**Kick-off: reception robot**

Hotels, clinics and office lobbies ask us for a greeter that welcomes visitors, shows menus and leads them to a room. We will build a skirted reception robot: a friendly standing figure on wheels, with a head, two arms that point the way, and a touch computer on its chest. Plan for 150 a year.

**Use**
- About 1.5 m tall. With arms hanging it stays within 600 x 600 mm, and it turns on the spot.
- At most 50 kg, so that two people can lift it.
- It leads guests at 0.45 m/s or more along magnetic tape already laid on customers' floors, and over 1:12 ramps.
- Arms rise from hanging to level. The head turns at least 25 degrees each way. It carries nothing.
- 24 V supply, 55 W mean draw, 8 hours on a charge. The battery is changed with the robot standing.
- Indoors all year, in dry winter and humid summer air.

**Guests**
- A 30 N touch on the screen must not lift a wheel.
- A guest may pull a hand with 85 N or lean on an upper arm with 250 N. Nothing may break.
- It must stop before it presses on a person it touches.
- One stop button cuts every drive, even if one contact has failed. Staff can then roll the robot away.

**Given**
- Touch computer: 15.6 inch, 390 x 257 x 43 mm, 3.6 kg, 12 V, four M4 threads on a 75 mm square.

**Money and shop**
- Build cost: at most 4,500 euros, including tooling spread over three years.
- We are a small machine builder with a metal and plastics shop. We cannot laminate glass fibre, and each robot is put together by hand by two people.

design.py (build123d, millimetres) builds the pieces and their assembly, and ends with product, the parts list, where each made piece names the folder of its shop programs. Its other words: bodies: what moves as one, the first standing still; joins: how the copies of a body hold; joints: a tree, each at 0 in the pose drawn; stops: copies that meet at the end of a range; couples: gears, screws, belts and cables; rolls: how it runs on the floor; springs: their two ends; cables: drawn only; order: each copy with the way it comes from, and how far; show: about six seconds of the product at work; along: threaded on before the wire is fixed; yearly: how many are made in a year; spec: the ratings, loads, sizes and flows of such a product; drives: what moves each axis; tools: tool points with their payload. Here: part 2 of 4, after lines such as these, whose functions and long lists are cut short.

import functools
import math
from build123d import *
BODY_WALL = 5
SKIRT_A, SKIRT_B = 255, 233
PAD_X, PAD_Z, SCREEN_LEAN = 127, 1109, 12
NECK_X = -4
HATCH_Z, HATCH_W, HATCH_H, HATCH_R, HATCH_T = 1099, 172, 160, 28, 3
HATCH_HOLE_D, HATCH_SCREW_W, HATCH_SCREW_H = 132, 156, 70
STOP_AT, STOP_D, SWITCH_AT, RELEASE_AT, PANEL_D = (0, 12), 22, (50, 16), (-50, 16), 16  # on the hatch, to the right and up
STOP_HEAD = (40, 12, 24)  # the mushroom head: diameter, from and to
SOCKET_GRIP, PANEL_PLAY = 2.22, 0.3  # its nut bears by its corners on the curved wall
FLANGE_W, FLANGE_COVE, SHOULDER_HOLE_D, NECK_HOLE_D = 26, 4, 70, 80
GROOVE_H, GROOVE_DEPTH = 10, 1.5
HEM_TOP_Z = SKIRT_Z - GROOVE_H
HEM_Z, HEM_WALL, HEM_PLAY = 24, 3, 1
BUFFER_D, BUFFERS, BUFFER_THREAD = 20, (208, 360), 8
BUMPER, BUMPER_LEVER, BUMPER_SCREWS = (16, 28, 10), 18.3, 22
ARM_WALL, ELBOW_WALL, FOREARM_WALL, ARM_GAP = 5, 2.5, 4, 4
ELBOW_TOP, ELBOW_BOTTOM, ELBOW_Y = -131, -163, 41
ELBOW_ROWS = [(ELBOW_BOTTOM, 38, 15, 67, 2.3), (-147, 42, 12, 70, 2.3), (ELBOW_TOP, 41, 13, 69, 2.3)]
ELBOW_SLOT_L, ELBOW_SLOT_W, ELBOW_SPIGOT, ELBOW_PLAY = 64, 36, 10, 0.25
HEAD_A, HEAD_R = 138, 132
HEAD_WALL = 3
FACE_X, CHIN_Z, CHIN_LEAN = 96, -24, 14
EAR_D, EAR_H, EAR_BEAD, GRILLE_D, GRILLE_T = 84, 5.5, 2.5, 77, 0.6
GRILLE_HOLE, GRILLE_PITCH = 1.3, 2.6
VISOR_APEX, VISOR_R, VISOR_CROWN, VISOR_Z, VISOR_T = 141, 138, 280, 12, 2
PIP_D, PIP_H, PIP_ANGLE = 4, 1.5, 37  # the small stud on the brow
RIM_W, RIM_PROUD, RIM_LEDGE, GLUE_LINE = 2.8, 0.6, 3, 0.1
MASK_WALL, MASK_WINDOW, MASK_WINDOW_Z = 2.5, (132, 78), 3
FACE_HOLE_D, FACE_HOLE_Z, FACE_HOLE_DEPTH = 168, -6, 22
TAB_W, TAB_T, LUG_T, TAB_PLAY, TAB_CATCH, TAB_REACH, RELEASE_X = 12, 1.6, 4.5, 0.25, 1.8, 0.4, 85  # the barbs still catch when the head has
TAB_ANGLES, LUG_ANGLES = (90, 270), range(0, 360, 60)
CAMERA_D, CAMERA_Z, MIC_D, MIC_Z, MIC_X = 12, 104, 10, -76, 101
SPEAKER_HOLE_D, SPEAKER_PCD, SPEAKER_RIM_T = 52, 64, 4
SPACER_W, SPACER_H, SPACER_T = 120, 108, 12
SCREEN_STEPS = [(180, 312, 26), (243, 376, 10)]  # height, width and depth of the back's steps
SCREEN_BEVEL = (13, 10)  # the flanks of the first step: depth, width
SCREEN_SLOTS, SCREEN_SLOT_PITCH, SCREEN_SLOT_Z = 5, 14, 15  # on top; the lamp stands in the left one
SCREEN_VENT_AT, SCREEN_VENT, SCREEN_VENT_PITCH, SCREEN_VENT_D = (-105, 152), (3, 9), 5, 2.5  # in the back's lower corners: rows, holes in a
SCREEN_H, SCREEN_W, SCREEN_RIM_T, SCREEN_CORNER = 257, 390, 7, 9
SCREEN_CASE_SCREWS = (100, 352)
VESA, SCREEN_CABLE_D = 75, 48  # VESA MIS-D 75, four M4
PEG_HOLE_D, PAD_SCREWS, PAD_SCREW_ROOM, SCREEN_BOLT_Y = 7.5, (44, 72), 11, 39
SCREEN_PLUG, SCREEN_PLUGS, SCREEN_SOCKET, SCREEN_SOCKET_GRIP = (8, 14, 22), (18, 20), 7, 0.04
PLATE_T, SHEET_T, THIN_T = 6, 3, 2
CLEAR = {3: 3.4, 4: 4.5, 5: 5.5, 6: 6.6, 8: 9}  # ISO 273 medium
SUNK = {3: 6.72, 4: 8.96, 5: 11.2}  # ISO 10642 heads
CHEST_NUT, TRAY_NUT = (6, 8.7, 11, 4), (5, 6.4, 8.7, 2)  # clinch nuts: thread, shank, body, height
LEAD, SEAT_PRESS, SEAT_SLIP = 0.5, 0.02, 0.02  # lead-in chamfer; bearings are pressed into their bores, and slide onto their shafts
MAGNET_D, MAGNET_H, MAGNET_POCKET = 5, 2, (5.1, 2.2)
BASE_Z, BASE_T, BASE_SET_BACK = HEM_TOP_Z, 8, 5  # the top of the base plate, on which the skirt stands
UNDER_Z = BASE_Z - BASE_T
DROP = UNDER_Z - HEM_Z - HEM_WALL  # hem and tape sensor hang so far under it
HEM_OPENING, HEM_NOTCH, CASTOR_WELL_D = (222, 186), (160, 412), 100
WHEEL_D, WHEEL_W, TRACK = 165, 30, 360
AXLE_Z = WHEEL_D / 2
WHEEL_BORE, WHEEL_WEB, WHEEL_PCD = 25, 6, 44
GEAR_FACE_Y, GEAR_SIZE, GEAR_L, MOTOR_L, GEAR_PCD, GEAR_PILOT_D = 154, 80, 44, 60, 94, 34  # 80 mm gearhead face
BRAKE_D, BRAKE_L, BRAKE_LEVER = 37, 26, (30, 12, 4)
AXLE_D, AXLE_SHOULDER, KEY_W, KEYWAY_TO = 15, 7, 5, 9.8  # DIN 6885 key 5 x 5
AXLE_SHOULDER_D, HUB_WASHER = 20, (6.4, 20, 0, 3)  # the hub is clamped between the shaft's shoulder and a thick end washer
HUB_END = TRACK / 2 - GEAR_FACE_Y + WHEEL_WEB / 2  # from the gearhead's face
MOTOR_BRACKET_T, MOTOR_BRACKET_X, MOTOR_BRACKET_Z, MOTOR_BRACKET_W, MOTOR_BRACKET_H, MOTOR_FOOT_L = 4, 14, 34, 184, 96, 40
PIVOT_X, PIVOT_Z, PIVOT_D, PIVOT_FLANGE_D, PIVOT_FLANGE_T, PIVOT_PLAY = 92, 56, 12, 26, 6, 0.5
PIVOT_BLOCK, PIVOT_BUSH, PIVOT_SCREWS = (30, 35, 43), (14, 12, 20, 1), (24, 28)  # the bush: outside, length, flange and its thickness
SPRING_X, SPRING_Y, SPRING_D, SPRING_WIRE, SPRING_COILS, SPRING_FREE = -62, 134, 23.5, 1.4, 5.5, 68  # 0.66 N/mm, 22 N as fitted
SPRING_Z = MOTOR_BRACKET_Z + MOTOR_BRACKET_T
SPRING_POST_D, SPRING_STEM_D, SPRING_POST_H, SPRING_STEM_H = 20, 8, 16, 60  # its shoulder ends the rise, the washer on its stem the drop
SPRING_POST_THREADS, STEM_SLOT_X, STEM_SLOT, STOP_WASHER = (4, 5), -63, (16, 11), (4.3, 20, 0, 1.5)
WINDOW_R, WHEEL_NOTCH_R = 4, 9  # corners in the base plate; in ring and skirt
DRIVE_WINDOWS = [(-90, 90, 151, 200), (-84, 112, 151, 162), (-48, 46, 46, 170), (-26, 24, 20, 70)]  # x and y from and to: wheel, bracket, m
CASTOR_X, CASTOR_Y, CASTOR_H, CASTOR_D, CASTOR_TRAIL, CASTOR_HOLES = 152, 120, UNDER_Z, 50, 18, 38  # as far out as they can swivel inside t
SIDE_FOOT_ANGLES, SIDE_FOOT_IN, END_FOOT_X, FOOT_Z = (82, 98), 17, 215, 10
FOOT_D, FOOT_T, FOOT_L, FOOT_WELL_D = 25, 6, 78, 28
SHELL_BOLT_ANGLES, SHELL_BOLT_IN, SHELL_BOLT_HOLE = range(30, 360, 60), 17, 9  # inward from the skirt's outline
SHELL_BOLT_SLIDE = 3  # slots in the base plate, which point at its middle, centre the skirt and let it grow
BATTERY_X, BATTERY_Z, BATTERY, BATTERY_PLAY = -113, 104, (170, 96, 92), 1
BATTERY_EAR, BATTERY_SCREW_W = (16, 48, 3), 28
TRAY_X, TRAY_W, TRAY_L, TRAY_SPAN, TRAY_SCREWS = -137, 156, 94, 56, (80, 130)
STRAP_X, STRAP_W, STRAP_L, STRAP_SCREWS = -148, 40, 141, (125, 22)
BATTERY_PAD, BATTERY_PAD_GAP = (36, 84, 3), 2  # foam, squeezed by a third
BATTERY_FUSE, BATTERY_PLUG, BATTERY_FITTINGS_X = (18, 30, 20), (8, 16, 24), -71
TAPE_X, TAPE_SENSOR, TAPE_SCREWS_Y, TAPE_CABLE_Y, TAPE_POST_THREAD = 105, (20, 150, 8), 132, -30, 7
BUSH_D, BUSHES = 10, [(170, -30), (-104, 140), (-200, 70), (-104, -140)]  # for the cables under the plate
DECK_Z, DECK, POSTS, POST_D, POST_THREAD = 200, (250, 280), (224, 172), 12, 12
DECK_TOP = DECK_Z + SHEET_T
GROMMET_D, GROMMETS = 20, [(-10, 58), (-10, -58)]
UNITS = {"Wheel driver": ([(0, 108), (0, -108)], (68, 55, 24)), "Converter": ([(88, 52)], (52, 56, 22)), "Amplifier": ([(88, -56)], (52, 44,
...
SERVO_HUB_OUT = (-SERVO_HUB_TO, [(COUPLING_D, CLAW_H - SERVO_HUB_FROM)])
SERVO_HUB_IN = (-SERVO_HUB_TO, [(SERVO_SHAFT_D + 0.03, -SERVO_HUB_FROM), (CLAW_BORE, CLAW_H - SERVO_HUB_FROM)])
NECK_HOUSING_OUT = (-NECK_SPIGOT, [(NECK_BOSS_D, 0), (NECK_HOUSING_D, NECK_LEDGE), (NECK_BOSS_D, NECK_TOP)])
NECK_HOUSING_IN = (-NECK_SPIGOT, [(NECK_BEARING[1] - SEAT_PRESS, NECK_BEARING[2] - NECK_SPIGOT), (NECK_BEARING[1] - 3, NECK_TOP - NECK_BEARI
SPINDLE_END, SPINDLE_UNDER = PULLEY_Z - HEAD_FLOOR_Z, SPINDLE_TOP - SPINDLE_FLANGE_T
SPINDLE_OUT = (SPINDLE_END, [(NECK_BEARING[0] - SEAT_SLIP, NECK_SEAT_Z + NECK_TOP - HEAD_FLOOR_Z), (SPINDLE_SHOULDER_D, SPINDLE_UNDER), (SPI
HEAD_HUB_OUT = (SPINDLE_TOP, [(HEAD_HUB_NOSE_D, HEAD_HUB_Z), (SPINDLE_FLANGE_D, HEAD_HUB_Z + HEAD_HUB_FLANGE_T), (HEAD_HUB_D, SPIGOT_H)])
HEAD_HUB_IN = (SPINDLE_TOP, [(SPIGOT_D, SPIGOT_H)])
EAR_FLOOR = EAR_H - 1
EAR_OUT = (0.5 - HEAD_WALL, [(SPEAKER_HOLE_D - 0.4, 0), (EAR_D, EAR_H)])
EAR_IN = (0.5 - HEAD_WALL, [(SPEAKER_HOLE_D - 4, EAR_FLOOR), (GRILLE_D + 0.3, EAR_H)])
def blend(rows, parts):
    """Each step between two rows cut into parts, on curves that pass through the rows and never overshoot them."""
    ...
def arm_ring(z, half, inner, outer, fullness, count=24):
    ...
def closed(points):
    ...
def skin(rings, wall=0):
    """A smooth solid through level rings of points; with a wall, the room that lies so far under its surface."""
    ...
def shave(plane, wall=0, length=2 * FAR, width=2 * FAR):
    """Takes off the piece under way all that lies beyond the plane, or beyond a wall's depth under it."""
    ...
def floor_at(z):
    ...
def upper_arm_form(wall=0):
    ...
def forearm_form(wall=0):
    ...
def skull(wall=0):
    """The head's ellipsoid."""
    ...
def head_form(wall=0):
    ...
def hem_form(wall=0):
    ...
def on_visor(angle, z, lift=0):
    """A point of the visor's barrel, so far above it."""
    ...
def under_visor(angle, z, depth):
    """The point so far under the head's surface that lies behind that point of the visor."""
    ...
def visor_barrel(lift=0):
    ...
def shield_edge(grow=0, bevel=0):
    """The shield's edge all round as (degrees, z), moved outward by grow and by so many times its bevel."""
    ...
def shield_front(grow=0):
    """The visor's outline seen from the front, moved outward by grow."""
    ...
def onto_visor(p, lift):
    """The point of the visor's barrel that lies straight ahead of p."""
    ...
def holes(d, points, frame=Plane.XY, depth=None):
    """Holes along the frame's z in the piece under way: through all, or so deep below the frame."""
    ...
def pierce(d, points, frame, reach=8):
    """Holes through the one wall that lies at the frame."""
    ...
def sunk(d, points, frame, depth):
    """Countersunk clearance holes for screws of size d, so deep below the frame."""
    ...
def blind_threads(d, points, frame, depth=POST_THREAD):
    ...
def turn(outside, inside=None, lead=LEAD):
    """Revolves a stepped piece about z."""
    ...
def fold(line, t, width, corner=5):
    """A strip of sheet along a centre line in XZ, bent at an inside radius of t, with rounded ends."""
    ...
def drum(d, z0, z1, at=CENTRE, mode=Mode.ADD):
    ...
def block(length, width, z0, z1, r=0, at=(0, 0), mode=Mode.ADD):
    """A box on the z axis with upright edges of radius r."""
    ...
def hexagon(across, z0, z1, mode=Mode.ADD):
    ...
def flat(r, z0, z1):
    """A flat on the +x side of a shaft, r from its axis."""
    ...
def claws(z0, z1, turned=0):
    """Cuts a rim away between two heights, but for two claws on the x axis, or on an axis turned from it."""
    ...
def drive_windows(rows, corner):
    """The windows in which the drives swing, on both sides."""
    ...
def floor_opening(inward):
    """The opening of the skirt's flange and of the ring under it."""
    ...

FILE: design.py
def make_hem():
    with BuildPart() as hem:
        add(hem_form())
        add(hem_form(HEM_WALL), mode=Mode.SUBTRACT)
        shave(Plane.XY.offset(HEM_TOP_Z - HEM_PLAY))
        extrude(Pos(0, 0, HEM_Z - 1) * hem_opening(), HEM_WALL + 2, mode=Mode.SUBTRACT)
        pierce(CLEAR[6], corners(*BUFFERS), Plane.XY.offset(HEM_Z))
    return hem.part


def hem_opening():
    with BuildSketch(mode=Mode.PRIVATE) as opening:
        Ellipse(*HEM_OPENING)
        RectangleRounded(*HEM_NOTCH, 12)
        with Locations(*CASTORS):
            Circle(CASTOR_WELL_D / 2)
        with Locations(*FEET):
            Circle(FOOT_WELL_D / 2)
    return opening.sketch


def make_groove_ring():
    """The red ring that lies at the bottom of the groove between skirt and hem."""
    with BuildPart() as ring:
        with BuildSketch():
            Ellipse(SKIRT_A - GROOVE_DEPTH, SKIRT_B - GROOVE_DEPTH)
            add(floor_opening(FLANGE_W + 3), mode=Mode.SUBTRACT)
        extrude(amount=GROOVE_H)
        holes(SHELL_BOLT_HOLE, SHELL_BOLTS)
        holes(CLEAR[8], SIDE_FEET)
    return ring.part


def make_hatch():
    with BuildPart() as hatch:
        block(HATCH_W, HATCH_H, 0, HATCH_T, HATCH_R)
        holes(CLEAR[5], corners(HATCH_SCREW_W, HATCH_SCREW_H))  # wide, since the shell swells
        holes(STOP_D + PANEL_PLAY, [STOP_AT])  # IEC 60947 22 mm panel hole
        holes(PANEL_D + PANEL_PLAY, [SWITCH_AT, RELEASE_AT])
    return hatch.part


def make_screen_spacer():
    with BuildPart() as spacer:
        block(SPACER_H, SPACER_W, 0, SPACER_T, 6)
        holes(CLEAR[4], corners(VESA, VESA))
        holes(PAD_SCREW_ROOM, corners(*PAD_SCREWS))
        holes(6, SCREEN_BOLTS)
        holes(SCREEN_CABLE_D, CENTRE)
    return spacer.part


def elbow_slot(z, play=0):
    with BuildSketch(mode=Mode.PRIVATE) as slot:
        SlotOverall(ELBOW_SLOT_L - 2 * play, ELBOW_SLOT_W - 2 * play)
    return Pos(0, ELBOW_Y, z) * slot.sketch


ARM_HOLES = [(CLEAR[6], circle_of(ARM_PCD, 3), -ARM_FLAT), (ARM_PILOT_D, CENTRE, -ARM_FLAT)]
ARM_PLATE_SCREWS = circle_of(ARM_PLATE_PCD, 3, 60)[::2]


def make_upper_arm():
    """The same piece on both sides; its nut plate goes in through the elbow's slot."""
    with BuildPart() as arm:
        add(upper_arm_form())
        add(upper_arm_form(ARM_WALL), mode=Mode.SUBTRACT)
        extrude(elbow_slot(ELBOW_TOP), ARM_WALL + 1, both=True, mode=Mode.SUBTRACT)
        for d, points, frame in ARM_HOLES:
            pierce(d, points, frame)
        sunk(4, ARM_PLATE_SCREWS, -ARM_FLAT, ARM_WALL + 1)
    return arm.part


def make_forearm():
    """Forearm and fingerless hand in one, with a crease at the wrist."""
    with BuildPart() as arm:
        add(forearm_form())
        add(forearm_form(FOREARM_WALL), mode=Mode.SUBTRACT)
        extrude(elbow_slot(ELBOW_BOTTOM), FOREARM_WALL + 1, both=True, mode=Mode.SUBTRACT)
    return arm.part


@functools.cache
def elbow_form(wall=0):
    with BuildPart() as form:
        add(skin([arm_ring(z, half - wall, inner + wall, outer - wall, fullness) for z, half, inner, outer, fullness in blend(ELBOW_ROWS, 3)]))
        shave(floor_at(ELBOW_BOTTOM), wall)
        shave(Plane.XY.offset(ELBOW_TOP), wall)
        extrude(elbow_slot(ELBOW_BOTTOM - ELBOW_SPIGOT + wall, ELBOW_PLAY + wall), ELBOW_TOP - ELBOW_BOTTOM + 2 * (ELBOW_SPIGOT - wall))
        flats = form.faces().filter_by(Plane.XY).sort_by(Axis.Z)
        if wall:
            fillet([edge for face in flats[1:3] for edge in face.inner_wires()[0].edges()], wall)
        else:
            chamfer(flats[0].edges() + flats[-1].edges(), 1)
    return form.part


def make_elbow_band():
    """The hollow band that joins upper arm and forearm, with a spigot in each."""
    with BuildPart() as band:
        add(elbow_form())
        add(elbow_form(ELBOW_WALL), mode=Mode.SUBTRACT)
        pierce(*ELBOW_VENT)
    return band.part


ELBOW_VENT = (6, [(0, ELBOW_Y)], Plane.XY.offset(ELBOW_TOP + ELBOW_SPIGOT))
HEAD_HOLES = [
    (HEAD_HUB_NOSE_D + 0.5, CENTRE, floor_at(HEAD_FLOOR.origin.Z).shift_origin(HEAD_FLOOR.origin)),
    (CLEAR[4], NECK_HOUSING_SCREWS, floor_at(HEAD_FLOOR.origin.Z).shift_origin(HEAD_FLOOR.origin)),
    (CAMERA_D + 2 * GLUE_LINE, [(0, CAMERA_Z)], FACE),
    *[(SPEAKER_HOLE_D, CENTRE, ear) for ear in EARS],
    *[(CLEAR[3], circle_of(SPEAKER_PCD, 4, 45), ear) for ear in EARS],
]


def make_head_shell():
    with BuildPart() as head:
        add(head_form())
        add(head_form(HEAD_WALL), mode=Mode.SUBTRACT)
        holes(FACE_HOLE_D, [(0, FACE_HOLE_Z)], FACE.offset(1), FACE_HOLE_DEPTH + 1)
        for d, points, frame in HEAD_HOLES:
            pierce(d, points, frame, 5)
    return head.part


def make_face_mask():
    """The black brow and chin, with a window for the face lights. Six stiff lugs centre and carry it in the head's opening.

    A tab above and one below catch; a pin through the hole under the chin frees the lower one, and the face swings off.
    """
    with BuildPart(mode=Mode.PRIVATE) as behind:
        Box(2 * HEAD_A + 20, 2 * HEAD_R + 20, 2 * HEAD_R + 20)
        shave(FACE)
        shave(CHIN)
    with BuildPart(mode=Mode.PRIVATE) as fittings:
        r = FACE_HOLE_D / 2 - TAB_PLAY
        for angle in (*TAB_ANGLES, *LUG_ANGLES):
            drop = max(CHIN_Z - FACE_HOLE_Z - FACE_HOLE_D / 2 * sin(angle) + TAB_CATCH, 0)
            catch = FACE_X - TAB_REACH - (drop * sin(CHIN_LEAN) + HEAD_WALL) / cos(CHIN_LEAN) if drop else FACE_X - TAB_REACH - HEAD_WALL
            with BuildSketch(Plane((0, 0, FACE_HOLE_Z), x_dir=(1, 0, 0), z_dir=(0, -sin(angle), cos(angle)))):
                t, barb = (TAB_T, [(catch - u, r + TAB_PLAY + TAB_CATCH) for u in (0, 1)]) if angle in TAB_ANGLES else (LUG_T, [])
                Polygon((HEAD_A, r - t), (HEAD_A, r), (catch, r), *barb, (catch - 5, r - 0.6), (catch - 5, r - t), align=None)
            extrude(amount=TAB_W / 2, both=True)
        with Locations(Location(Plane.YZ.offset(MIC_X)) * Pos(0, MIC_Z)):
            Cylinder(MIC_D / 2 + 2, 30, align=UP)
        add(skull(1), mode=Mode.INTERSECT)
    with BuildPart() as mask:
        add(skull())
        add(skull(MASK_WALL), mode=Mode.SUBTRACT)
        add(behind.part, mode=Mode.SUBTRACT)
        with Locations(Pos(HEAD_A * cos(PIP_ANGLE), 0, HEAD_R * sin(PIP_ANGLE)) * Rot(0, 90 - PIP_ANGLE, 0)):
            Cylinder(PIP_D / 2, 2 * PIP_H)
        add(fittings.part)
        with BuildSketch(FACE):
            with Locations((0, MASK_WINDOW_Z)):
                RectangleRounded(*MASK_WINDOW, 12)
        extrude(amount=HEAD_A, mode=Mode.SUBTRACT)
        holes(MIC_D + 0.3, [(0, MIC_Z)], Plane.YZ.offset(MIC_X + 4), 5)
        holes(4, [(0, MIC_Z)], Plane.YZ.offset(HEAD_A), HEAD_A - MIC_X)
        holes(3, [(RELEASE_X, 0)], floor_at(-HEAD_R), HEAD_R + FACE_HOLE_Z - FACE_HOLE_D / 2 - 2)
    return mask.part


def visor_front():
    return Plane.YZ * Face(Wire([closed(shield_front())]))


def make_visor():
    with BuildPart() as visor:
        extrude(visor_front(), VISOR_APEX + 5, dir=(1, 0, 0))
        add(visor_barrel(), mode=Mode.INTERSECT)
        add(visor_barrel(-VISOR_T), mode=Mode.SUBTRACT)
    return visor.part


def make_visor_rim():
    """The bright edging: a bevel that rises from the head to the visor, which lies on its ledge."""
    seat = -VISOR_T - GLUE_LINE
    rails = [
        [under_visor(a, z, -3 * GLUE_LINE) for a, z in shield_edge(RIM_W, 1)],
        [onto_visor(p, RIM_PROUD) for p in shield_front(RIM_W)],
        [onto_visor(p, RIM_PROUD) for p in shield_front(3 * GLUE_LINE)],
        [onto_visor(p, seat) for p in shield_front(3 * GLUE_LINE)],
        [on_visor(a, z, seat) for a, z in shield_edge(-RIM_LEDGE)],
        [under_visor(a, z, -GLUE_LINE) for a, z in shield_edge(-RIM_LEDGE)],
        [under_visor(a, z, -GLUE_LINE) for a, z in shield_edge(RIM_W)],
    ]
    rails = [closed(points) for points in rails]
    with BuildPart() as rim:
        add(Solid(Shell([Face.make_surface_from_curves(a, b) for a, b in zip(rails, rails[1:] + rails[:1])])).fix())
    return rim.part


def make_ear_ring():
    """The speaker's screws go in from outside, under the grille."""
    with BuildPart() as ring:
        turn(EAR_OUT, EAR_IN)
        with BuildSketch(Plane.XZ):
            with Locations((EAR_D / 2 - EAR_BEAD, EAR_H - EAR_BEAD)):
                Rectangle(2 * EAR_BEAD, 2 * EAR_BEAD, align=Align.MIN)
                Circle(EAR_BEAD, mode=Mode.SUBTRACT)
        revolve(axis=Axis.Z, mode=Mode.SUBTRACT)
        sunk(3, circle_of(SPEAKER_PCD, 4, 45), Plane.XY.offset(EAR_FLOOR), EAR_H)
    return ring.part


def make_ear_grille():
    rows = range(-int(GRILLE_D / GRILLE_PITCH), int(GRILLE_D / GRILLE_PITCH) + 1)
    mesh = [((i + j % 2 / 2) * GRILLE_PITCH, j * GRILLE_PITCH * sin(60)) for i in rows for j in rows]
    openings = [Wire.make_circle(GRILLE_HOLE / 2, Plane((x, y, 0))) for x, y in mesh if math.hypot(x, y) < GRILLE_D / 2 - 3]
    with BuildPart() as grille:
        extrude(Face(Wire.make_circle(GRILLE_D / 2), openings), GRILLE_T, clean=False)
    return grille.part


# ================================================================ chassis
def make_base_plate():
    with BuildPart() as plate:
        with BuildSketch():
            Ellipse(SKIRT_A - BASE_SET_BACK, SKIRT_B - BASE_SET_BACK)
            add(drive_windows(DRIVE_WINDOWS, WINDOW_R), mode=Mode.SUBTRACT)
            with Locations(*[(STEM_SLOT_X, s * SPRING_Y) for s in SIDES]):
                SlotOverall(*STEM_SLOT, mode=Mode.SUBTRACT)
            with Locations(*[Pos(x, y) * Rot(0, 0, math.degrees(math.atan2(y, x))) for x, y in SHELL_BOLTS]):
                SlotCenterToCenter(SHELL_BOLT_SLIDE, CLEAR[6], mode=Mode.SUBTRACT)
        extrude(amount=BASE_T)
        holes(BUSH_D, BUSHES)
        holes(GUIDE_HOLE_D, [(MAST_X, 0)])
        holes(CLEAR[5], corners(*POSTS) + spots(BLOCK_TOPS, corners(*PIVOT_SCREWS)))
        holes(8, FEET)
        holes(6, corners(*BUFFERS))
        holes(5, spots(CASTORS, corners(CASTOR_HOLES, CASTOR_HOLES)) + spots([STRAP], corners(*STRAP_SCREWS)) + spots([TRAY], corners(*TRAY_SCREWS)))
        holes(4, TAPE_SCREWS)
        holes(3, spots(BUMPERS, BUMPER_HOLES))
    return plate.part


def make_left_motor_bracket():
    """The drive's swing arm: the pivot pin ahead of the gearhead, the spring's seat behind it."""
    with BuildPart() as bracket:
        fold(MOTOR_BRACKET_LINE, MOTOR_BRACKET_T, MOTOR_BRACKET_W, 8)
        face = Plane.YZ.shift_origin((0, MOTOR_BRACKET_X, AXLE_Z - MOTOR_BRACKET_Z))
        pierce(GEAR_PILOT_D + 0.3, CENTRE, face)
        pierce(CLEAR[6], circle_of(GEAR_PCD, 4, 45), face)
        pierce(PIVOT_D, [(-PIVOT_X, PIVOT_Z - AXLE_Z)], face)
        pierce(CLEAR[5], [(SPRING_Y - GEAR_FACE_Y, MOTOR_BRACKET_X - SPRING_X)], Plane.XY)
    return bracket.part


def make_right_motor_bracket():
    with BuildPart() as bracket:
        add(make_left_motor_bracket())
        mirror(about=Plane.XZ, mode=Mode.REPLACE)
    return bracket.part


def make_pivot_block():
    height, width, length = PIVOT_BLOCK
    with BuildPart() as pivot:
        block(height, width, BLOCK_TO, BLOCK_FROM, at=(BLOCK_TOP.origin.X - height / 2, 0))
        holes(PIVOT_BUSH[0], CENTRE)
        for end in (Plane.XY.offset(BLOCK_FROM), floor_at(BLOCK_TO)):
            with Locations(end):
                Cone(PIVOT_BUSH[0] / 2, PIVOT_BUSH[0] / 2 + LEAD, LEAD, align=DOWN, mode=Mode.SUBTRACT)
        blind_threads(5, corners(*PIVOT_SCREWS), BLOCK_TOP, POST_THREAD + 2)
    return pivot.part


PIVOT_ENDS = (floor_at(PIVOT_END), Plane.XY.offset(PIVOT_OUT[1][-1][1]))
SPRING_POST_ENDS = (Plane.XY.offset(SPRING_STEM_H), floor_at(0))


def make_pivot_pin():
    with BuildPart() as pin:
        turn(PIVOT_OUT)
        for end in PIVOT_ENDS:
            blind_threads(6, CENTRE, end)
    return pin.part


def make_spring_post():
    with BuildPart() as post:
        turn(SPRING_POST_OUT)
        for d, end in zip(SPRING_POST_THREADS, SPRING_POST_ENDS):
            blind_threads(d, CENTRE, end)
    return post.part


def make_wheel_spring():
    with BuildPart() as spring:
        drum(SPRING_D, 0, UNDER_Z - SPRING_Z)
        holes(SPRING_D - 2 * SPRING_WIRE, CENTRE)
    return spring.part


def make_wheel_hub():
    with BuildPart() as hub:
        turn(HUB_OUT, HUB_IN)
        block(KEYWAY_TO, KEY_W, 0, HUB_END, at=(KEYWAY_TO / 2, 0), mode=Mode.SUBTRACT)
        holes(5, circle_of(WHEEL_PCD, 4, 45))
    return hub.part


def make_battery_tray():
    with BuildPart() as tray:
        fold(TRAY_LINE, THIN_T, TRAY_W)
        holes(CLEAR[5], corners(*TRAY_SCREWS))
        holes(TRAY_NUT[1], spots([TRAY.inverse() * BATTERY_AT], BATTERY_SCREWS))
    return tray.part


def make_battery_strap():
    with BuildPart() as strap:
        fold(STRAP_LINE, THIN_T, STRAP_W, 0)
        holes(CLEAR[5], corners(*STRAP_SCREWS))
    return strap.part


def make_battery_pad():
    with BuildPart() as pad:
        block(*BATTERY_PAD[:2], 0, BATTERY_PAD[2], 4)
    return pad.part


def make_deck_post():
    with BuildPart() as post:
        turn(POST_OUT)
        for end in (floor_at(0), Plane.XY.offset(DECK_Z - BASE_Z)):
            blind_threads(5, CENTRE, end)
    return post.part


def make_deck():
    with BuildPart() as deck:
        block(*DECK, 0, SHEET_T, 18)
        with BuildSketch(Pos(KEY_PIN_X, 0, 0)):
            SlotOverall(*KEY_SLOT)
        extrude(amount=SHEET_T, mode=Mode.SUBTRACT)
        holes(GUIDE_BUSH[0], [(MAST_X, 0)])
        holes(CLEAR[5], corners(*POSTS))
        holes(GROMMET_D, GROMMETS)
        holes(CLEAR[3], spots([CONTROLLER_AT], corners(*CONTROLLER_HOLES)))
        holes(3, UNIT_SCREWS)
    return deck.part


def make_controller_board():
    with BuildPart() as board:
        block(*CONTROLLER, 0, BOARD_T, 3)
        holes(3.2, corners(*CONTROLLER_HOLES))
    return board.part

# ================================================================ mast, shoulders and neck
def make_mast_foot():
    toe = KEY_PIN_X - MAST_X
    length = MAST_FOOT / 2 + toe + KEY_PIN[0]
    with BuildPart() as foot:
        block(length, MAST_FOOT, 0, PLATE_T, 8, at=((length - MAST_FOOT) / 2, 0))
        holes(GUIDE_D + 0.2, CENTRE)
        holes(KEY_PIN[0] + 0.2, [(toe, 0)])
    return foot.part


def make_guide_pin():
    """Its cone finds the deck's bush and then the base plate, in plain sight, as the mast is stood on the chassis."""
    with BuildPart() as pin:
        with BuildSketch(Plane.XZ):
            Polygon((0, -GUIDE_L), *GUIDE_EDGE, (0, 0), align=None)
        revolve(axis=Axis.Z)
    return pin.part


def make_mast():
    with BuildPart() as mast:
        block(MAST, MAST, MAST_FOOT_Z + PLATE_T, MAST_TOP_Z, MAST_CORNER)
        block(MAST - 2 * MAST_WALL, MAST - 2 * MAST_WALL, 0, MAST_TOP_Z, MAST_CORNER - MAST_WALL, mode=Mode.SUBTRACT)
        holes(CHEST_BOLT_HOLE, CHEST_BOLTS, MAST_BACK)
        pierce(MAST_ACCESS_D, CHEST_BOLTS, Pos(-MAST_X, 0, 0) * Location(MAST_BACK))  # the bolts pass the rear wall and clamp the front one
    return mast.part


def make_head_plate():
    """Caps the mast and carries both shoulders, the neck and its stepper; it is small enough for the waist to pass over it."""
    with BuildPart() as plate:
        with BuildSketch() as plan:
            Polygon(*HEAD_PLATE_EDGE, *[(x, -y) for x, y in HEAD_PLATE_EDGE[::-1]], align=None)
            fillet(plan.vertices(), 6)
            with Locations((STEPPER_X - 20, 0)):
                RectangleRounded(STEPPER_NOTCH[0] + 40, STEPPER_NOTCH[1], 4, mode=Mode.SUBTRACT)
        extrude(amount=HEAD_PLATE_T)
        holes(SPINDLE_BORE + 3, [(NECK_X, 0)])
        holes(CLEAR[5], spots(CHEEKS, CHEEK_SCREWS))
        holes(4, spots([NECK_BRIDGE], corners(*BRIDGE_SCREWS)) + spots([STEPPER_PLATE_AT], STEPPER_PLATE_SCREWS))
    return plate.part


def make_stepper_plate():
    """Slides under the head plate to tension the belt; its screws are reached through the hatch."""
    with BuildPart() as plate:
        with BuildSketch():
            RectangleRounded(STEPPER, STEPPER_PLATE_W, 4)
            with Locations(*STEPPER_PLATE_SCREWS):
                SlotCenterToCenter(STEPPER_SLIDE, CLEAR[4], mode=Mode.SUBTRACT)
        extrude(amount=THIN_T)
        holes(STEPPER_PILOT_D + 0.3, CENTRE)
        holes(CLEAR[3], corners(STEPPER_SCREWS, STEPPER_SCREWS))
    return plate.part


def make_chest_bracket():
    """Hangs the mast on the chest pad."""
    with BuildPart() as bracket:
        fold(CHEST_LINE, CHEST_T, CHEST_BRACKET_W, 8)
        web = Pos(0, 0, -PAD_Z) * Location(PAD.offset(-BODY_WALL))
        pierce(5, corners(*PAD_SCREWS), web, 5)
        pierce(CLEAR[6], SCREEN_BOLTS, web, 5)
        pierce(SCREEN_CABLE_D + 6, CENTRE, web)  # the cables bear on the plastic pad, not on this edge
        pierce(CHEST_NUT[1], CHEST_BOLTS, Pos(0, 0, -PAD_Z) * Location(MAST_BACK.offset(-MAST)))
    return bracket.part


OUTER_CHEEK = Plane((-CHEEK_OUT, 0, 0), x_dir=(0, 0, -1), z_dir=(1, 0, 0))
CHEEK_DEPTH = CHEEK_IN - CHEEK_OUT
CROSS_ACCESS = Plane((-CROSS_SCREW, CHEEK_W / 2, 0), z_dir=(0, 1, 0))
SET_ACCESS = floor_at(-CHEEK_DROP).shift_origin((-COUPLING_SET_SCREW, 0, -CHEEK_DROP))


def make_shoulder_bracket():
    """A block with two faced cheeks and two seats bored in line: the servo's in the inner cheek, the bearing housing's in the outer one."""
    with BuildPart() as bracket:
        block(CHEEK_DEPTH, CHEEK_W, -CHEEK_DROP, CHEEK_TOP, at=(-(CHEEK_IN + CHEEK_OUT) / 2, 0))
        holes(HOUSING_D + 0.1, CENTRE, OUTER_CHEEK, CHEEK_DEPTH - CHEEK_FLOOR)
        holes(SERVO_SCREW_ROOM, SERVO_SCREWS[2:], OUTER_CHEEK, CHEEK_DEPTH - CHEEK_FLOOR)
        holes(SERVO_PILOT_D + 0.1, CENTRE, OUTER_CHEEK)
        holes(CLEAR[4], SERVO_SCREWS, OUTER_CHEEK)
        blind_threads(4, circle_of(HOUSING_PCD, 3), OUTER_CHEEK, CHEEK_THREAD)
        blind_threads(5, CHEEK_SCREWS, Plane.XY.offset(CHEEK_TOP), CHEEK_THREAD)
        holes(CROSS_ACCESS_D, CENTRE, CROSS_ACCESS)
        holes(SET_ACCESS_D, CENTRE, SET_ACCESS, CHEEK_DROP)
    return bracket.part


def make_shoulder_housing():
    with BuildPart() as housing:
        turn(HOUSING_OUT, HOUSING_IN)
        holes(CLEAR[4], circle_of(HOUSING_PCD, 3))
    return housing.part


STUB_CROSS_HOLE = radial(90, STUB_D / 2, -CROSS_SCREW)
COUPLING_CROSS_HOLES = [radial(90 * s, COUPLING_D / 2, -CROSS_SCREW) for s in SIDES]  # the rear one on the left arm, and on the right
COUPLING_SET_HOLE = radial(0, COUPLING_D / 2, -COUPLING_SET_SCREW)


def make_shoulder_shaft():
    with BuildPart() as shaft:
        turn(SHAFT_OUT)
        holes(CLEAR[6], circle_of(ARM_PCD, 3))
        holes(5, CENTRE, STUB_CROSS_HOLE, STUB_D)
    return shaft.part


def make_shoulder_coupling():
    """The arm's hub, shut in between disc and bearing. The arm's shaft plugs in, and a sunk screw through both carries torque and pull."""
    with BuildPart() as coupling:
        turn(COUPLING_OUT, COUPLING_IN)
        claws(-COUPLING_TO - CLAW_H, -COUPLING_TO, 90)
        for side in COUPLING_CROSS_HOLES:
            sunk(5, CENTRE, side, COUPLING_D / 2)
    return coupling.part


def make_servo_hub():
    with BuildPart() as hub:
        turn(SERVO_HUB_OUT, SERVO_HUB_IN)
        claws(-SERVO_HUB_FROM, CLAW_H - SERVO_HUB_FROM)
        holes(5, CENTRE, COUPLING_SET_HOLE, COUPLING_D / 2)
    return hub.part


def make_coupling_disc():
    with BuildPart() as disc:
        with BuildSketch():
            Circle(DISC_D / 2)
            with PolarLocations(NOTCH_FROM + DISC_D / 2, 4):
                RectangleRounded(DISC_D, CLAW_W + NOTCH_PLAY, NOTCH_R, mode=Mode.SUBTRACT)
        extrude(amount=DISC_T)
    return disc.part


def make_arm_plate():
    with BuildPart() as plate:
        with BuildSketch():
            Circle(ARM_PLATE_D / 2)
            RectangleRounded(*ARM_PLATE_TONGUE[::-1], 3, align=(Align.MIN, Align.CENTER))
        extrude(amount=ARM_PLATE_T)
        holes(ARM_PILOT_D, CENTRE)
        holes(6, circle_of(ARM_PCD, 3))
        holes(4, ARM_PLATE_SCREWS)
    return plate.part


def make_felt_ring():
    with BuildPart() as ring:
        drum(FELT_D, 0, FELT_T)
        holes(ARM_FLANGE_D - 2 * FELT_WIPE, CENTRE)
    return ring.part


def make_neck_bridge():
    with BuildPart() as bridge:
        fold(BRIDGE_LINE, BRIDGE_T, BRIDGE_W)
        holes(NECK_BOSS_D + 0.4, CENTRE)
        holes(4, [(y, -x) for x, y in NECK_HOUSING_SCREWS])
        holes(CLEAR[4], corners(*BRIDGE_SCREWS))
    return bridge.part


NECK_HALL_SCREWS = [(NECK_HOUSING_PCD / 2, y) for y, _ in HALL_EARS]


def make_neck_housing():
    """With spindle and pulley it lifts out through the collar, to change the belt."""
    with BuildPart() as housing:
        turn(NECK_HOUSING_OUT, NECK_HOUSING_IN)
        holes(CLEAR[4], NECK_HOUSING_SCREWS)
        holes(3, NECK_HALL_SCREWS)
    return housing.part


SPINDLE_CROSS_HOLE = radial(90, NECK_BEARING[0] / 2, SPINDLE_END + PULLEY_HUB / 2)  # the pulley's second screw stands in it, so the head can't be lifted off
SPINDLE_ACCESS_D = 7.5  # for the housing's screws; the heads of the head's screws then stand in these holes and clock it
SPIGOT_SCREW_HOLE = radial(0, SPIGOT_D / 2, SPIGOT_SCREW_Z)
HEAD_HUB_HOLE = radial(0, HEAD_HUB_D / 2, SPIGOT_SCREW_Z)


def make_neck_spindle():
    with BuildPart() as spindle:
        turn(SPINDLE_OUT)
        holes(SPINDLE_BORE, CENTRE)
        holes(5, CENTRE, SPIGOT_SCREW_HOLE, SPIGOT_D / 2)
        holes(MAGNET_POCKET[0], [(NECK_HOUSING_PCD / 2, 0)], floor_at(SPINDLE_UNDER), MAGNET_POCKET[1])
        holes(SPINDLE_ACCESS_D, NECK_HOUSING_SCREWS)
        holes(STOP_PIN[0] - STOP_PIN_PRESS, STOP_PIN_AT)
        holes(4.2, CENTRE, SPINDLE_CROSS_HOLE, 5)
        flat(SPINDLE_FLAT, SPINDLE_END, SPINDLE_END + PULLEY_HUB)
    return spindle.part


def make_head_hub():
    with BuildPart() as hub:
        turn(HEAD_HUB_OUT, HEAD_HUB_IN)
        holes(4, NECK_HOUSING_SCREWS)
        sunk(5, CENTRE, HEAD_HUB_HOLE, HEAD_HUB_D / 2)
    return hub.part


def make_head_frame():
    with BuildPart() as frame:
        fold(FRAME_LINE, THIN_T, FRAME_W)
        pierce(HEAD_HUB_NOSE_D + 0.5, CENTRE, Plane.XY)
        pierce(CLEAR[4], NECK_HOUSING_SCREWS, Plane.XY)
        pierce(CLEAR[3], corners(*FACE_BOARD_HOLES), FRAME_FACE)
        with BuildSketch(FRAME_FACE):
            width, start, end = FRAME_WINDOW
            with Locations((0, (start + end) / 2 - FACE_BOARD_Z)):
                RectangleRounded(width, end - start, 6)
        extrude(amount=-THIN_T, mode=Mode.SUBTRACT)
    return frame.part


def make_face_board():
    with BuildPart() as board:
        block(*FACE_BOARD, 0, BOARD_T, 6)
        holes(3.2, corners(*FACE_BOARD_HOLES))
    return board.part


# ================================================================ bought units
GEAR_THREAD, AXLE_END, SCREEN_THREAD, SERVO_THREAD, STEPPER_THREAD = 12, HUB_END - 0.5, 10, 7, 5


def make_gearmotor():
    with BuildPart() as case:
        block(GEAR_SIZE, GEAR_SIZE, -GEAR_L, 0, 7)
        block(GEAR_SIZE, GEAR_SIZE, -GEAR_L - 10, -GEAR_L, 12)
        drum(GEAR_SIZE - 2, -GEAR_L - MOTOR_L, -GEAR_L)
        chamfer(case.edges().sort_by(Axis.Z)[0], 4)
        drum(BRAKE_D, -GEAR_L - MOTOR_L - BRAKE_L, -GEAR_L)
        brake_end = -GEAR_L - MOTOR_L - BRAKE_L
        block(*BRAKE_LEVER[:2], brake_end + 1, brake_end + 1 + BRAKE_LEVER[2], 3, at=((BRAKE_D + BRAKE_LEVER[0]) / 2 - 4, 0))  # its release lever, which latches
        drum(GEAR_PILOT_D, 0, 3)
        holes(AXLE_SHOULDER_D + 0.1, CENTRE, Plane.XY.offset(3), 30)
        holes(6, circle_of(GEAR_PCD, 4, 45), Plane.XY, GEAR_THREAD)
    return case.part


def make_gearmotor_shaft():
    with BuildPart() as shaft:
        turn((-26.9, [(AXLE_SHOULDER_D, AXLE_SHOULDER), (AXLE_D - 0.02, AXLE_END)]))
        block(KEY_W, KEY_W - 0.02, AXLE_SHOULDER + 3, AXLE_END - 3, at=(KEYWAY_TO - 0.3 - KEY_W / 2, 0))
        holes(6, CENTRE, Plane.XY.offset(AXLE_END), GEAR_THREAD)
    return shaft.part


def make_wheel_rim():
    with BuildPart() as rim:
        drum(WHEEL_D - 26, -WHEEL_W / 2 + 1, WHEEL_W / 2 - 1)
        for z0, z1 in ((WHEEL_WEB / 2, WHEEL_W), (-WHEEL_W, -WHEEL_WEB / 2)):
            drum(WHEEL_D - 34, z0, z1, mode=Mode.SUBTRACT)
        holes(WHEEL_BORE, CENTRE)
        holes(CLEAR[5], circle_of(WHEEL_PCD, 4, 45))
        holes(24, circle_of(96, 6))
    return rim.part


def make_tyre():
    with BuildPart() as tyre:
        Cylinder(WHEEL_D / 2, WHEEL_W)
        fillet(tyre.edges().filter_by(GeomType.CIRCLE), 8)
        holes(WHEEL_D - 26, CENTRE)
    return tyre.part


def make_castor_plate():
    with BuildPart() as plate:
        block(CASTOR_HOLES + 14, CASTOR_HOLES + 14, CASTOR_H - 2.5, CASTOR_H, 6)
        drum(36, CASTOR_H - 9, CASTOR_H)
        holes(CLEAR[5], corners(CASTOR_HOLES, CASTOR_HOLES))
        holes(10.1, CENTRE)
    return plate.part


CASTOR_AXLE = Plane((-CASTOR_TRAIL, 0, CASTOR_D / 2), x_dir=(1, 0, 0), z_dir=(0, 1, 0))


def make_castor_fork():
    with BuildPart() as fork:
        with BuildSketch(Plane.XZ):
            Polygon((-18, CASTOR_H - 11), (-CASTOR_TRAIL - 8, CASTOR_D / 2 - 7), (-CASTOR_TRAIL + 7, CASTOR_D / 2 - 7), (13, CASTOR_H - 11), align=None)
        extrude(amount=13, both=True)
        block(80, 21, 0, CASTOR_D + 4, mode=Mode.SUBTRACT)
        drum(36, CASTOR_H - 14, CASTOR_H - 9.1)
        drum(10, CASTOR_H - 14, CASTOR_H - 1)
        with Locations(CASTOR_AXLE):
            Cylinder(3, 28)
    return fork.part


def make_castor_wheel():
    with BuildPart() as wheel:
        Cylinder(CASTOR_D / 2, 20)
        fillet(wheel.edges().filter_by(GeomType.CIRCLE), 5)
        holes(6.1, CENTRE)
    return wheel.part


def make_battery():
    with BuildPart() as pack:
        Box(*BATTERY, align=UP)
        fillet(pack.edges(), 3)
        for (length, width, height), at in zip((BATTERY_PLUG, BATTERY_FUSE), BATTERY_FITTINGS):
            block(length, width, BATTERY[2], BATTERY[2] + height, 2, at)
        block(BATTERY_EAR[0] + 8, BATTERY_EAR[1], 0, BATTERY_EAR[2], 3, at=(BATTERY_EAR_X + 4, 0))
        holes(CLEAR[5], BATTERY_SCREWS)
    return pack.part


def make_anti_tip_foot():
    with BuildPart() as foot:
        drum(FOOT_D, 0, FOOT_T)
        chamfer(foot.edges().sort_by(Axis.Z)[0], 2)
        hexagon(13, FOOT_T, FOOT_T + 4)
        drum(8, 0, FOOT_L)
        chamfer(foot.edges().sort_by(Axis.Z)[-1], 1)
    return foot.part


def make_tape_sensor():
    with BuildPart() as sensor:
        block(*TAPE_SENSOR[:2], -TAPE_SENSOR[2], 0, 3)
        holes(CLEAR[4], [(0, y) for _, y in TAPE_SCREWS])
    return sensor.part


def make_tape_post():
    with BuildPart() as post:
        hexagon(7, -DROP, 0)
        drum(4, 0, TAPE_POST_THREAD)
        holes(4, CENTRE, floor_at(-DROP), TAPE_POST_THREAD)
    return post.part


def make_hem_buffer():
    with BuildPart() as buffer:
        drum(BUFFER_D, -DROP, 0)
        drum(6, 0, BUFFER_THREAD)
        holes(6, CENTRE, floor_at(-DROP), BUFFER_THREAD + 1)
    return buffer.part


def make_bumper_switch():
    length, width, height = BUMPER
    with BuildPart() as switch:
        block(length, width, -height, 0, 2)
        with BuildSketch(Plane.XY.offset(2 - height)):
            Polygon((length / 2 - 0.6, 2 - width / 2), (length / 2, 2 - width / 2), (BUMPER_LEVER, width / 2), (BUMPER_LEVER - 0.6, width / 2), align=None)  # the lever
        extrude(amount=height - 4)
        holes(CLEAR[3], BUMPER_HOLES)
    return switch.part


def make_flanged_bush(bore, outside, length, flange, t):
    """Its flange lies on z = 0."""
    with BuildPart() as bush:
        drum(outside, t - length, 0)
        drum(flange, 0, t)
        holes(bore, CENTRE)
    return bush.part


def make_inline_plug(width, length, height):
    with BuildPart() as plug:
        block(width, length, 0, height, 1)
    return plug.part


def make_unit(name, fins=0):
    """A case with an ear at each end, and cooling fins if it runs warm."""
    length, width, height = UNITS[name][1]
    with BuildPart() as case:
        block(length + 2 * UNIT_EAR, min(width, 24), 0, UNIT_EAR_T, 3)
        block(length, width, 0, height, 2)
        for k in range(fins):
            block(length, 2.5, height - 6, height, at=(0, width / 2 - 4 - 5 * k), mode=Mode.SUBTRACT)
        holes(CLEAR[3], [(s * (length + UNIT_EAR) / 2, 0) for s in SIDES])
    return case.part


def make_plug(ways):
    """A keyed header with its mated plug."""
    length = (ways - 1) * PLUG_PITCH + 4.9
    with BuildPart() as plug:
        block(length, PLUG_W, 0, 7)
        block(length - 0.8, PLUG_W - 1.6, 7, PLUG_H)
        block(length - 4, 1, 7, PLUG_H - 1, at=(0, PLUG_W / 2 - 0.5))
    return plug.part


def make_grommet():
    with BuildPart() as grommet:
        turn((-1.5, [(GROMMET_D + 3, 0), (GROMMET_D, SHEET_T), (GROMMET_D + 3, SHEET_T + 1.5)]), (-1.5, [(GROMMET_D - 3, SHEET_T + 1.5)]), 0.4)
    return grommet.part


def make_cable_tie():
    with BuildPart() as tie:
        block(MAST + 2.4, 2 * LOOM_Y + 9.4, 0, 4.8, 3.2)
        block(MAST, 2 * LOOM_Y + 7, 0, 4.8, 2, mode=Mode.SUBTRACT)
        block(5, 7, -1, 5.8, at=(-MAST / 2 - 2.5, 0))
    return tie.part


PANEL_L = 30


def make_panel_part(d, length, face):
    """A round fitting with a flange: a button that stands out by face, or a mouth that is as deep."""
    with BuildPart() as part:
        turn((-length, [(d - 2, -14), (d, 0), (d + 3, 1.5)]), lead=0.4)
        drum(d - 4, *sorted((1.5, 1.5 + face)), mode=Mode.ADD if face > 0 else Mode.SUBTRACT)
    return part.part


def make_stop_button():
    """A panel fitting with a mushroom head, which a flat hand finds."""
    d, start, end = STOP_HEAD
    with BuildPart() as button:
        turn((-PANEL_L, [(STOP_D - 2, -14), (STOP_D, 0), (STOP_D + 3, 1.5), (STOP_D - 4, start + 2)]), lead=0.4)
        drum(d, start, end)
        fillet(button.edges().sort_by(Axis.Z)[-1], 5)
    return button.part


def make_camera():
    with BuildPart() as camera:
        turn((-26, [(CAMERA_D, 0), (CAMERA_D + 3, 1.2)]), lead=0.4)
        drum(6, 0.6, 1.2, mode=Mode.SUBTRACT)
    return camera.part


def make_microphone():
    with BuildPart() as capsule:
        turn((-1, [(MIC_D, 4)]), lead=0.3)
    return capsule.part


def make_speaker():
    with BuildPart() as speaker:
        with BuildSketch(Plane.XZ):
            Polygon((0, -7), (8, -9), (22, -0.5), (24, 0), (37, 0), (37, -SPEAKER_RIM_T), (27, -SPEAKER_RIM_T), (26, -6), (15, -15), (19, -15), (19, -27), (0, -27), align=None)
        revolve(axis=Axis.Z)
        holes(3, circle_of(SPEAKER_PCD, 4, 45))
    return speaker.part


SCREEN_BACK_T = sum(depth for _, _, depth in SCREEN_STEPS)
SCREEN_BUTTON = Plane((-31, SCREEN_STEPS[0][1] / 2, (SCREEN_STEPS[0][2] + SCREEN_BEVEL[0]) / 2), x_dir=(1, 0, 0), z_dir=(0, 1, 0))
SCREEN_LAMP = Plane((SCREEN_STEPS[0][0] / 2, (1 - SCREEN_SLOTS) * SCREEN_SLOT_PITCH / 2, SCREEN_SLOT_Z), x_dir=(0, 1, 0), z_dir=(1, 0, 0))


def make_screen_back():
    (height, width, z), (wide_height, wide_width, depth) = SCREEN_STEPS
    with BuildPart() as back:
        with BuildSketch(Plane.YZ):
            flank = [(width / 2 - SCREEN_BEVEL[1], 0), (width / 2, SCREEN_BEVEL[0]), (width / 2, z)]
            Polygon(*flank, *[(-y, up) for y, up in flank[::-1]], align=None)
        extrude(amount=height / 2, both=True)
        block(wide_height, wide_width, z, z + depth, 4)
        with Locations(*places(Plane.XY, [(SCREEN_VENT_AT[0], s * SCREEN_VENT_AT[1]) for s in SIDES], z)):
            with GridLocations(SCREEN_VENT_PITCH, SCREEN_VENT_PITCH, *SCREEN_VENT):
                Cylinder(SCREEN_VENT_D / 2, 2, align=UP, mode=Mode.SUBTRACT)
        holes(4, corners(VESA, VESA), floor_at(0), SCREEN_THREAD)
        holes(5, corners(*SCREEN_CASE_SCREWS), floor_at(z), 1.5)  # the case's sunk screws
        for at in corners(*SCREEN_PLUGS):
            block(*(side - SCREEN_SOCKET_GRIP for side in SCREEN_PLUG[:2]), 0, SCREEN_SOCKET, 1, at, Mode.SUBTRACT)
        with BuildSketch(SCREEN_LAMP):
            with Locations(*[(SCREEN_SLOT_PITCH * k, 0) for k in range(SCREEN_SLOTS)]):
                Rectangle(4, 4)
        extrude(amount=-2, mode=Mode.SUBTRACT)
        with BuildSketch(SCREEN_BUTTON):
            with Locations((-23, -2)):
                Rectangle(15, 5)  # a socket below the button
        extrude(amount=-6, mode=Mode.SUBTRACT)
    return back.part


def make_screen_rim():
    with BuildPart() as rim:
        block(SCREEN_H, SCREEN_W, 0, SCREEN_RIM_T, SCREEN_CORNER)
        chamfer(rim.faces().sort_by(Axis.Z)[-1].edges(), 0.6)
        block(SCREEN_H - 4, SCREEN_W - 4, SCREEN_RIM_T - 3, SCREEN_RIM_T, SCREEN_CORNER - 2, mode=Mode.SUBTRACT)
    return rim.part


def make_screen_glass():
    with BuildPart() as glass:
        block(SCREEN_H - 6.4, SCREEN_W - 6.4, SCREEN_RIM_T - 3, SCREEN_RIM_T, SCREEN_CORNER - 3.2)
        block(194, 344, SCREEN_RIM_T - 0.2, SCREEN_RIM_T, mode=Mode.SUBTRACT)  # the 15.6 inch display
    return glass.part


def make_screen_button():
    with BuildPart() as button:
        drum(11, 0, 2)
        fillet(button.edges().sort_by(Axis.Z)[-1], 1)
    return button.part


def make_screen_lamp():
    with BuildPart() as lamp:
        block(4, 4, -2, 0.3)
    return lamp.part


def make_servo():
    length, width, depth = SERVO
    with BuildPart() as case:
        block(length, width, -depth, 0, 4, at=(length / 2 - SERVO_TOP, 0))
        drum(SERVO_PILOT_D, 0, 2)
        holes(SERVO_COLLAR[0] + 0.1, CENTRE, Plane.XY.offset(2), 26)
        holes(4, SERVO_SCREWS, Plane.XY, SERVO_THREAD)
    return case.part


def make_d_shaft(outside, r, flat_from):
    with BuildPart() as shaft:
        turn(outside, lead=0.3)
        flat(r, flat_from, outside[1][-1][1])
    return shaft.part


def make_hall_switch():
    with BuildPart() as switch:
        block(HALL_SCREWS + 7, HALL[1], 0, HALL_EAR_T, 2)
        block(*HALL[:2], 0, HALL[2], 1)
        holes(CLEAR[3], HALL_EARS)
    return switch.part


def make_stepper():
    with BuildPart() as case:
        Box(STEPPER, STEPPER, STEPPER_L, align=DOWN)
        chamfer(case.edges().filter_by(Axis.Z), 4)
        drum(STEPPER_PILOT_D, 0, 2)
        holes(STEPPER_SHAFT_D + 0.1, CENTRE, Plane.XY.offset(2), 36)
        holes(3, corners(STEPPER_SCREWS, STEPPER_SCREWS), Plane.XY, STEPPER_THREAD)
    return case.part


def tip_d(teeth):
    return teeth * BELT_PITCH / math.pi - 0.51


def make_pulley(teeth, bore, boss=0):
    d, top = tip_d(teeth), PULLEY_HUB + BELT_W + 3
    with BuildPart() as pulley:
        drum(d, PULLEY_HUB + 1, top - 1)
        holes(1.2, circle_of(d - 0.3, teeth))
        drum(max(d, 16), 0, PULLEY_HUB)
        drum(d + 4, PULLEY_HUB, PULLEY_HUB + 1)
        drum(d + 4, top - 1, top)
        if boss:
            drum(SPINDLE_SHOULDER_D, top, boss)
        holes(bore + 0.03, CENTRE)
        for angle in (0, 90) if boss else (0,):
            holes(4, CENTRE, radial(angle, max(d, 16) / 2, PULLEY_HUB / 2), max(d, 16) / 2)
    return pulley.part


def make_belt():
    """Its back, which lies on the tips of the pulleys' teeth."""
    big, small = tip_d(NECK_TEETH) / 2, tip_d(PINION_TEETH) / 2
    lean = math.degrees(math.asin((big - small) / BELT_CENTRES))
    with BuildPart() as belt:
        for more, mode in ((BELT_T, Mode.ADD), (0, Mode.SUBTRACT)):
            a, b = [(x - (r + more) * sin(lean), (r + more) * cos(lean)) for x, r in ((0, big), (-BELT_CENTRES, small))]
            with BuildSketch():
                with BuildLine():
                    Line(a, b)
                    ThreePointArc(b, (-BELT_CENTRES - small - more, 0), (b[0], -b[1]))
                    Line((b[0], -b[1]), (a[0], -a[1]))
                    ThreePointArc((a[0], -a[1]), (big + more, 0), a)
                make_face()
            extrude(amount=BELT_W, dir=(0, 0, 1), mode=mode)
    return belt.part


# ================================================================ standard parts
@functools.cache
def make_cap_screw(d, length):
    head, key = {3: (5.5, 2.5), 4: (7, 3), 5: (8.5, 4), 6: (10, 5)}[d]
    with BuildPart() as screw:
        drum(d, -length, 0)
        drum(head, 0, d)
        chamfer([screw.edges().sort_by(Axis.Z)[k] for k in (0, -1)], d / 10)
        hexagon(key, 0.45 * d, d, Mode.SUBTRACT)
    return screw.part


@functools.cache
def make_button_screw(d, length):
    head, height, key = {4: (7.6, 2.2, 2.5), 5: (9.5, 2.75, 3), 6: (10.5, 3.3, 4)}[d]
    with BuildPart() as screw:
        with BuildSketch(Plane.XZ):
            with BuildLine():
                Polyline((0.2 * head, height), (0, height), (0, -length), (0.4 * d, -length), (d / 2, 0.1 * d - length), (d / 2, 0), (head / 2, 0), (head / 2, 0.15 * height))
                RadiusArc((head / 2, 0.15 * height), (0.2 * head, height), -0.55 * head)
            make_face()
        revolve(axis=Axis.Z)
        hexagon(key, 0.4 * height, height, Mode.SUBTRACT)
    return screw.part


@functools.cache
def make_sunk_screw(d, length):
    with BuildPart() as screw:
        drum(d, -length, 0)
        chamfer(screw.edges().sort_by(Axis.Z)[0], d / 10)
        Cone(d / 2, SUNK[d] / 2, (SUNK[d] - d) / 2, align=DOWN)
        hexagon(d / 2 + 0.5, -0.44 * d, 0, Mode.SUBTRACT)
    return screw.part

@functools.cache
def make_set_screw(d, length):
    with BuildPart() as screw:
        drum(d, -length, 0)
        chamfer(screw.edges().sort_by(Axis.Z)[0], 0.12 * d)
        hexagon(d / 2, -d / 2, 0, Mode.SUBTRACT)
    return screw.part


def make_nut(d, across, height):
    with BuildPart() as nut:
        hexagon(across, 0, height)
        holes(d, CENTRE)
    return nut.part


def make_dowel(d, length):
    with BuildPart() as pin:
        turn((0, [(d, length)]), lead=d / 10)
    return pin.part


def make_ring(bore, outside, z0, z1):
    """A washer, an insert or one ring of a bearing."""
    with BuildPart() as ring:
        drum(outside, z0, z1)
        holes(bore, CENTRE)
    return ring.part


def make_clinch_nut(d, shank, body, height):
    with BuildPart() as nut:
        drum(shank, -0.9, 0)
        drum(body, 0, height)
        holes(d, CENTRE)
    return nut.part


def make_magnet():
    with BuildPart() as magnet:
        turn((0, [(MAGNET_D, MAGNET_H)]), lead=0.2)
    return magnet.part


# ================================================================ assembly
def each(piece, frames, points=CENTRE, z=0, under=False):
    """Copies of a piece at these points of each frame."""
    return [place * piece for frame in frames for place in places(frame, points, z, under)]


WORLD = [Location()]
SHOULDER_AT = [Location(p) for p in SHOULDERS]
CROSS_SCREWS = [s * hole for s, hole in zip(SHOULDER_AT, COUPLING_CROSS_HOLES)]
PIVOT_FACES = [Location(p) * Location(end) for p in PIVOTS for end in (Plane.XY.offset(MOTOR_BRACKET_T), floor_at(PIVOT_END))]
PINION_AT, NECK_PULLEY_AT = Pos(STEPPER_X, 0, PULLEY_Z), Pos(NECK_X, 0, PULLEY_Z)
HEAD_EARS = [HEAD * Location(ear) for ear in EARS]
SCREEN = Location(PAD.offset(SPACER_T))
SCREEN_FRONT = SCREEN * Pos(0, 0, SCREEN_BACK_T)
HATCH_FACE = Location(BACK.offset(HATCH_T))
HEAD_PLUGS = places(HEAD_FRAME * Location(FRAME_FACE), INLINE_PLUGS)
CAMERA = HEAD * Location(FACE) * Pos(0, CAMERA_Z)
MICROPHONE = HEAD * Location(Plane.YZ.offset(MIC_X)) * Pos(0, MIC_Z)
UNIT_AT = {name: [Pos(x, y, DECK_TOP) for x, y in centres] for name, (centres, _) in UNITS.items()}

if __name__ == "__main__":
    arm_rings, neck_rings = ([make_ring(bore, mid, 0, width), make_ring(mid + 0.6, outside, 0, width)] for bore, outside, width, mid in (ARM_BEARING, NECK_BEARING))
    arm_seats = [s * Pos(0, 0, z) for s in SHOULDER_AT for z in (-BEARING_IN, -HOUSING_END - ARM_BEARING[2])]
    neck_seats = [NECK_SEAT * Pos(0, 0, z) for z in (-NECK_SPIGOT, NECK_TOP - NECK_BEARING[2])]
    plugs = {name: PLUGS[name] * make_plug(ways) for name, (ways, *_) in SOCKETS.items()}
    wide_washer = make_ring(6.4, 18, 0, 1.6)
    assembly = Compound(children=[
        Pos(0, 0, UNDER_Z) * make_base_plate(),  # Base plate-1
        MOTOR_BRACKETS[0] * make_left_motor_bracket(),  # Left motor bracket-1
        MOTOR_BRACKETS[1] * make_right_motor_bracket(),  # Right motor bracket-1
        *each(make_pivot_block(), PIVOTS),  # Pivot block
        *each(make_cap_screw(5, 20), BLOCK_TOPS, corners(*PIVOT_SCREWS), BASE_T),  # Pivot block screw
        *each(make_flanged_bush(PIVOT_D, *PIVOT_BUSH), [Location(p) * Location(end) for p in PIVOTS for end in (Plane.XY.offset(BLOCK_FROM), floor_at(BLOCK_TO))]),  # Pivot bush
        *each(make_pivot_pin(), PIVOTS),  # Pivot pin
        *each(wide_washer, PIVOT_FACES),  # Pivot washer
        *each(make_cap_screw(6, 12), PIVOT_FACES, z=1.6),  # Pivot screw
        *each(make_spring_post(), SPRINGS),  # Spring post
        *each(make_button_screw(5, 12), SPRINGS, z=-MOTOR_BRACKET_T, under=True),  # Spring post screw
        *each(make_wheel_spring(), SPRINGS),  # Wheel spring
        *each(make_ring(*STOP_WASHER), SPRINGS, z=SPRING_STEM_H),  # Stop washer
        *each(make_button_screw(4, 12), SPRINGS, z=SPRING_STEM_H + STOP_WASHER[3]),  # Stop screw
        *each(make_gearmotor(), GEAR_FACES),  # Gearmotor
        *each(make_gearmotor_shaft(), GEAR_FACES),  # Gearmotor shaft
        *each(make_cap_screw(6, 14), GEAR_FACES, circle_of(GEAR_PCD, 4, 45), MOTOR_BRACKET_T),  # Gearmotor screw
        *each(make_wheel_hub(), GEAR_FACES),  # Wheel hub
        *each(make_ring(*HUB_WASHER), GEAR_FACES, z=HUB_END),  # Hub washer
        *each(make_cap_screw(6, 12), GEAR_FACES, z=HUB_END + HUB_WASHER[3]),  # Hub screw
        *each(make_wheel_rim(), GEAR_FACES, z=TRACK / 2 - GEAR_FACE_Y),  # Wheel rim
        *each(make_tyre(), GEAR_FACES, z=TRACK / 2 - GEAR_FACE_Y),  # Tyre
        *each(make_cap_screw(5, 14), GEAR_FACES, circle_of(WHEEL_PCD, 4, 45), HUB_END),  # Wheel screw
        *each(make_castor_plate(), CASTORS),  # Castor plate
        *each(make_castor_fork(), CASTORS),  # Castor fork
        *each(make_castor_wheel(), [c * Location(CASTOR_AXLE) for c in CASTORS]),  # Castor wheel
        *each(make_button_screw(5, 10), CASTORS, corners(CASTOR_HOLES, CASTOR_HOLES), CASTOR_H - 2.5, True),  # Castor screw
        *each(make_anti_tip_foot(), WORLD, FEET, FOOT_Z),  # Anti-tip foot
        *each(make_nut(8, 13, 6.8), WORLD, FEET, UNDER_Z, True),  # Foot nut
        TRAY * make_battery_tray(),  # Battery tray-1
        *each(make_cap_screw(5, 8), [TRAY], corners(*TRAY_SCREWS), THIN_T),  # Tray screw
        *each(make_clinch_nut(*TRAY_NUT), [BATTERY_AT], BATTERY_SCREWS, -THIN_T, True),  # Tray nut
        BATTERY_AT * make_battery(),  # Battery-1
        *each(make_cap_screw(5, 10), [BATTERY_AT], BATTERY_SCREWS, BATTERY_EAR[2]),  # Battery screw
        Pos(STRAP_X, 0, BATTERY_Z + BATTERY[2]) * make_battery_pad(),  # Battery pad-1
        STRAP * make_battery_strap(),  # Battery strap-1
        *each(make_cap_screw(5, 8), [STRAP], corners(*STRAP_SCREWS), THIN_T),  # Strap screw
        *each(make_tape_post(), WORLD, TAPE_SCREWS, UNDER_Z),  # Tape sensor post
        Pos(TAPE_X, 0, UNDER_Z - DROP) * make_tape_sensor(),  # Tape sensor-1
        *each(make_button_screw(4, 12), WORLD, TAPE_SCREWS, UNDER_Z - DROP - TAPE_SENSOR[2], True),  # Tape sensor screw
        *each(make_bumper_switch(), BUMPERS),  # Bumper switch
        *each(make_cap_screw(3, 16), BUMPERS, BUMPER_HOLES, -BUMPER[2], True),  # Bumper switch screw
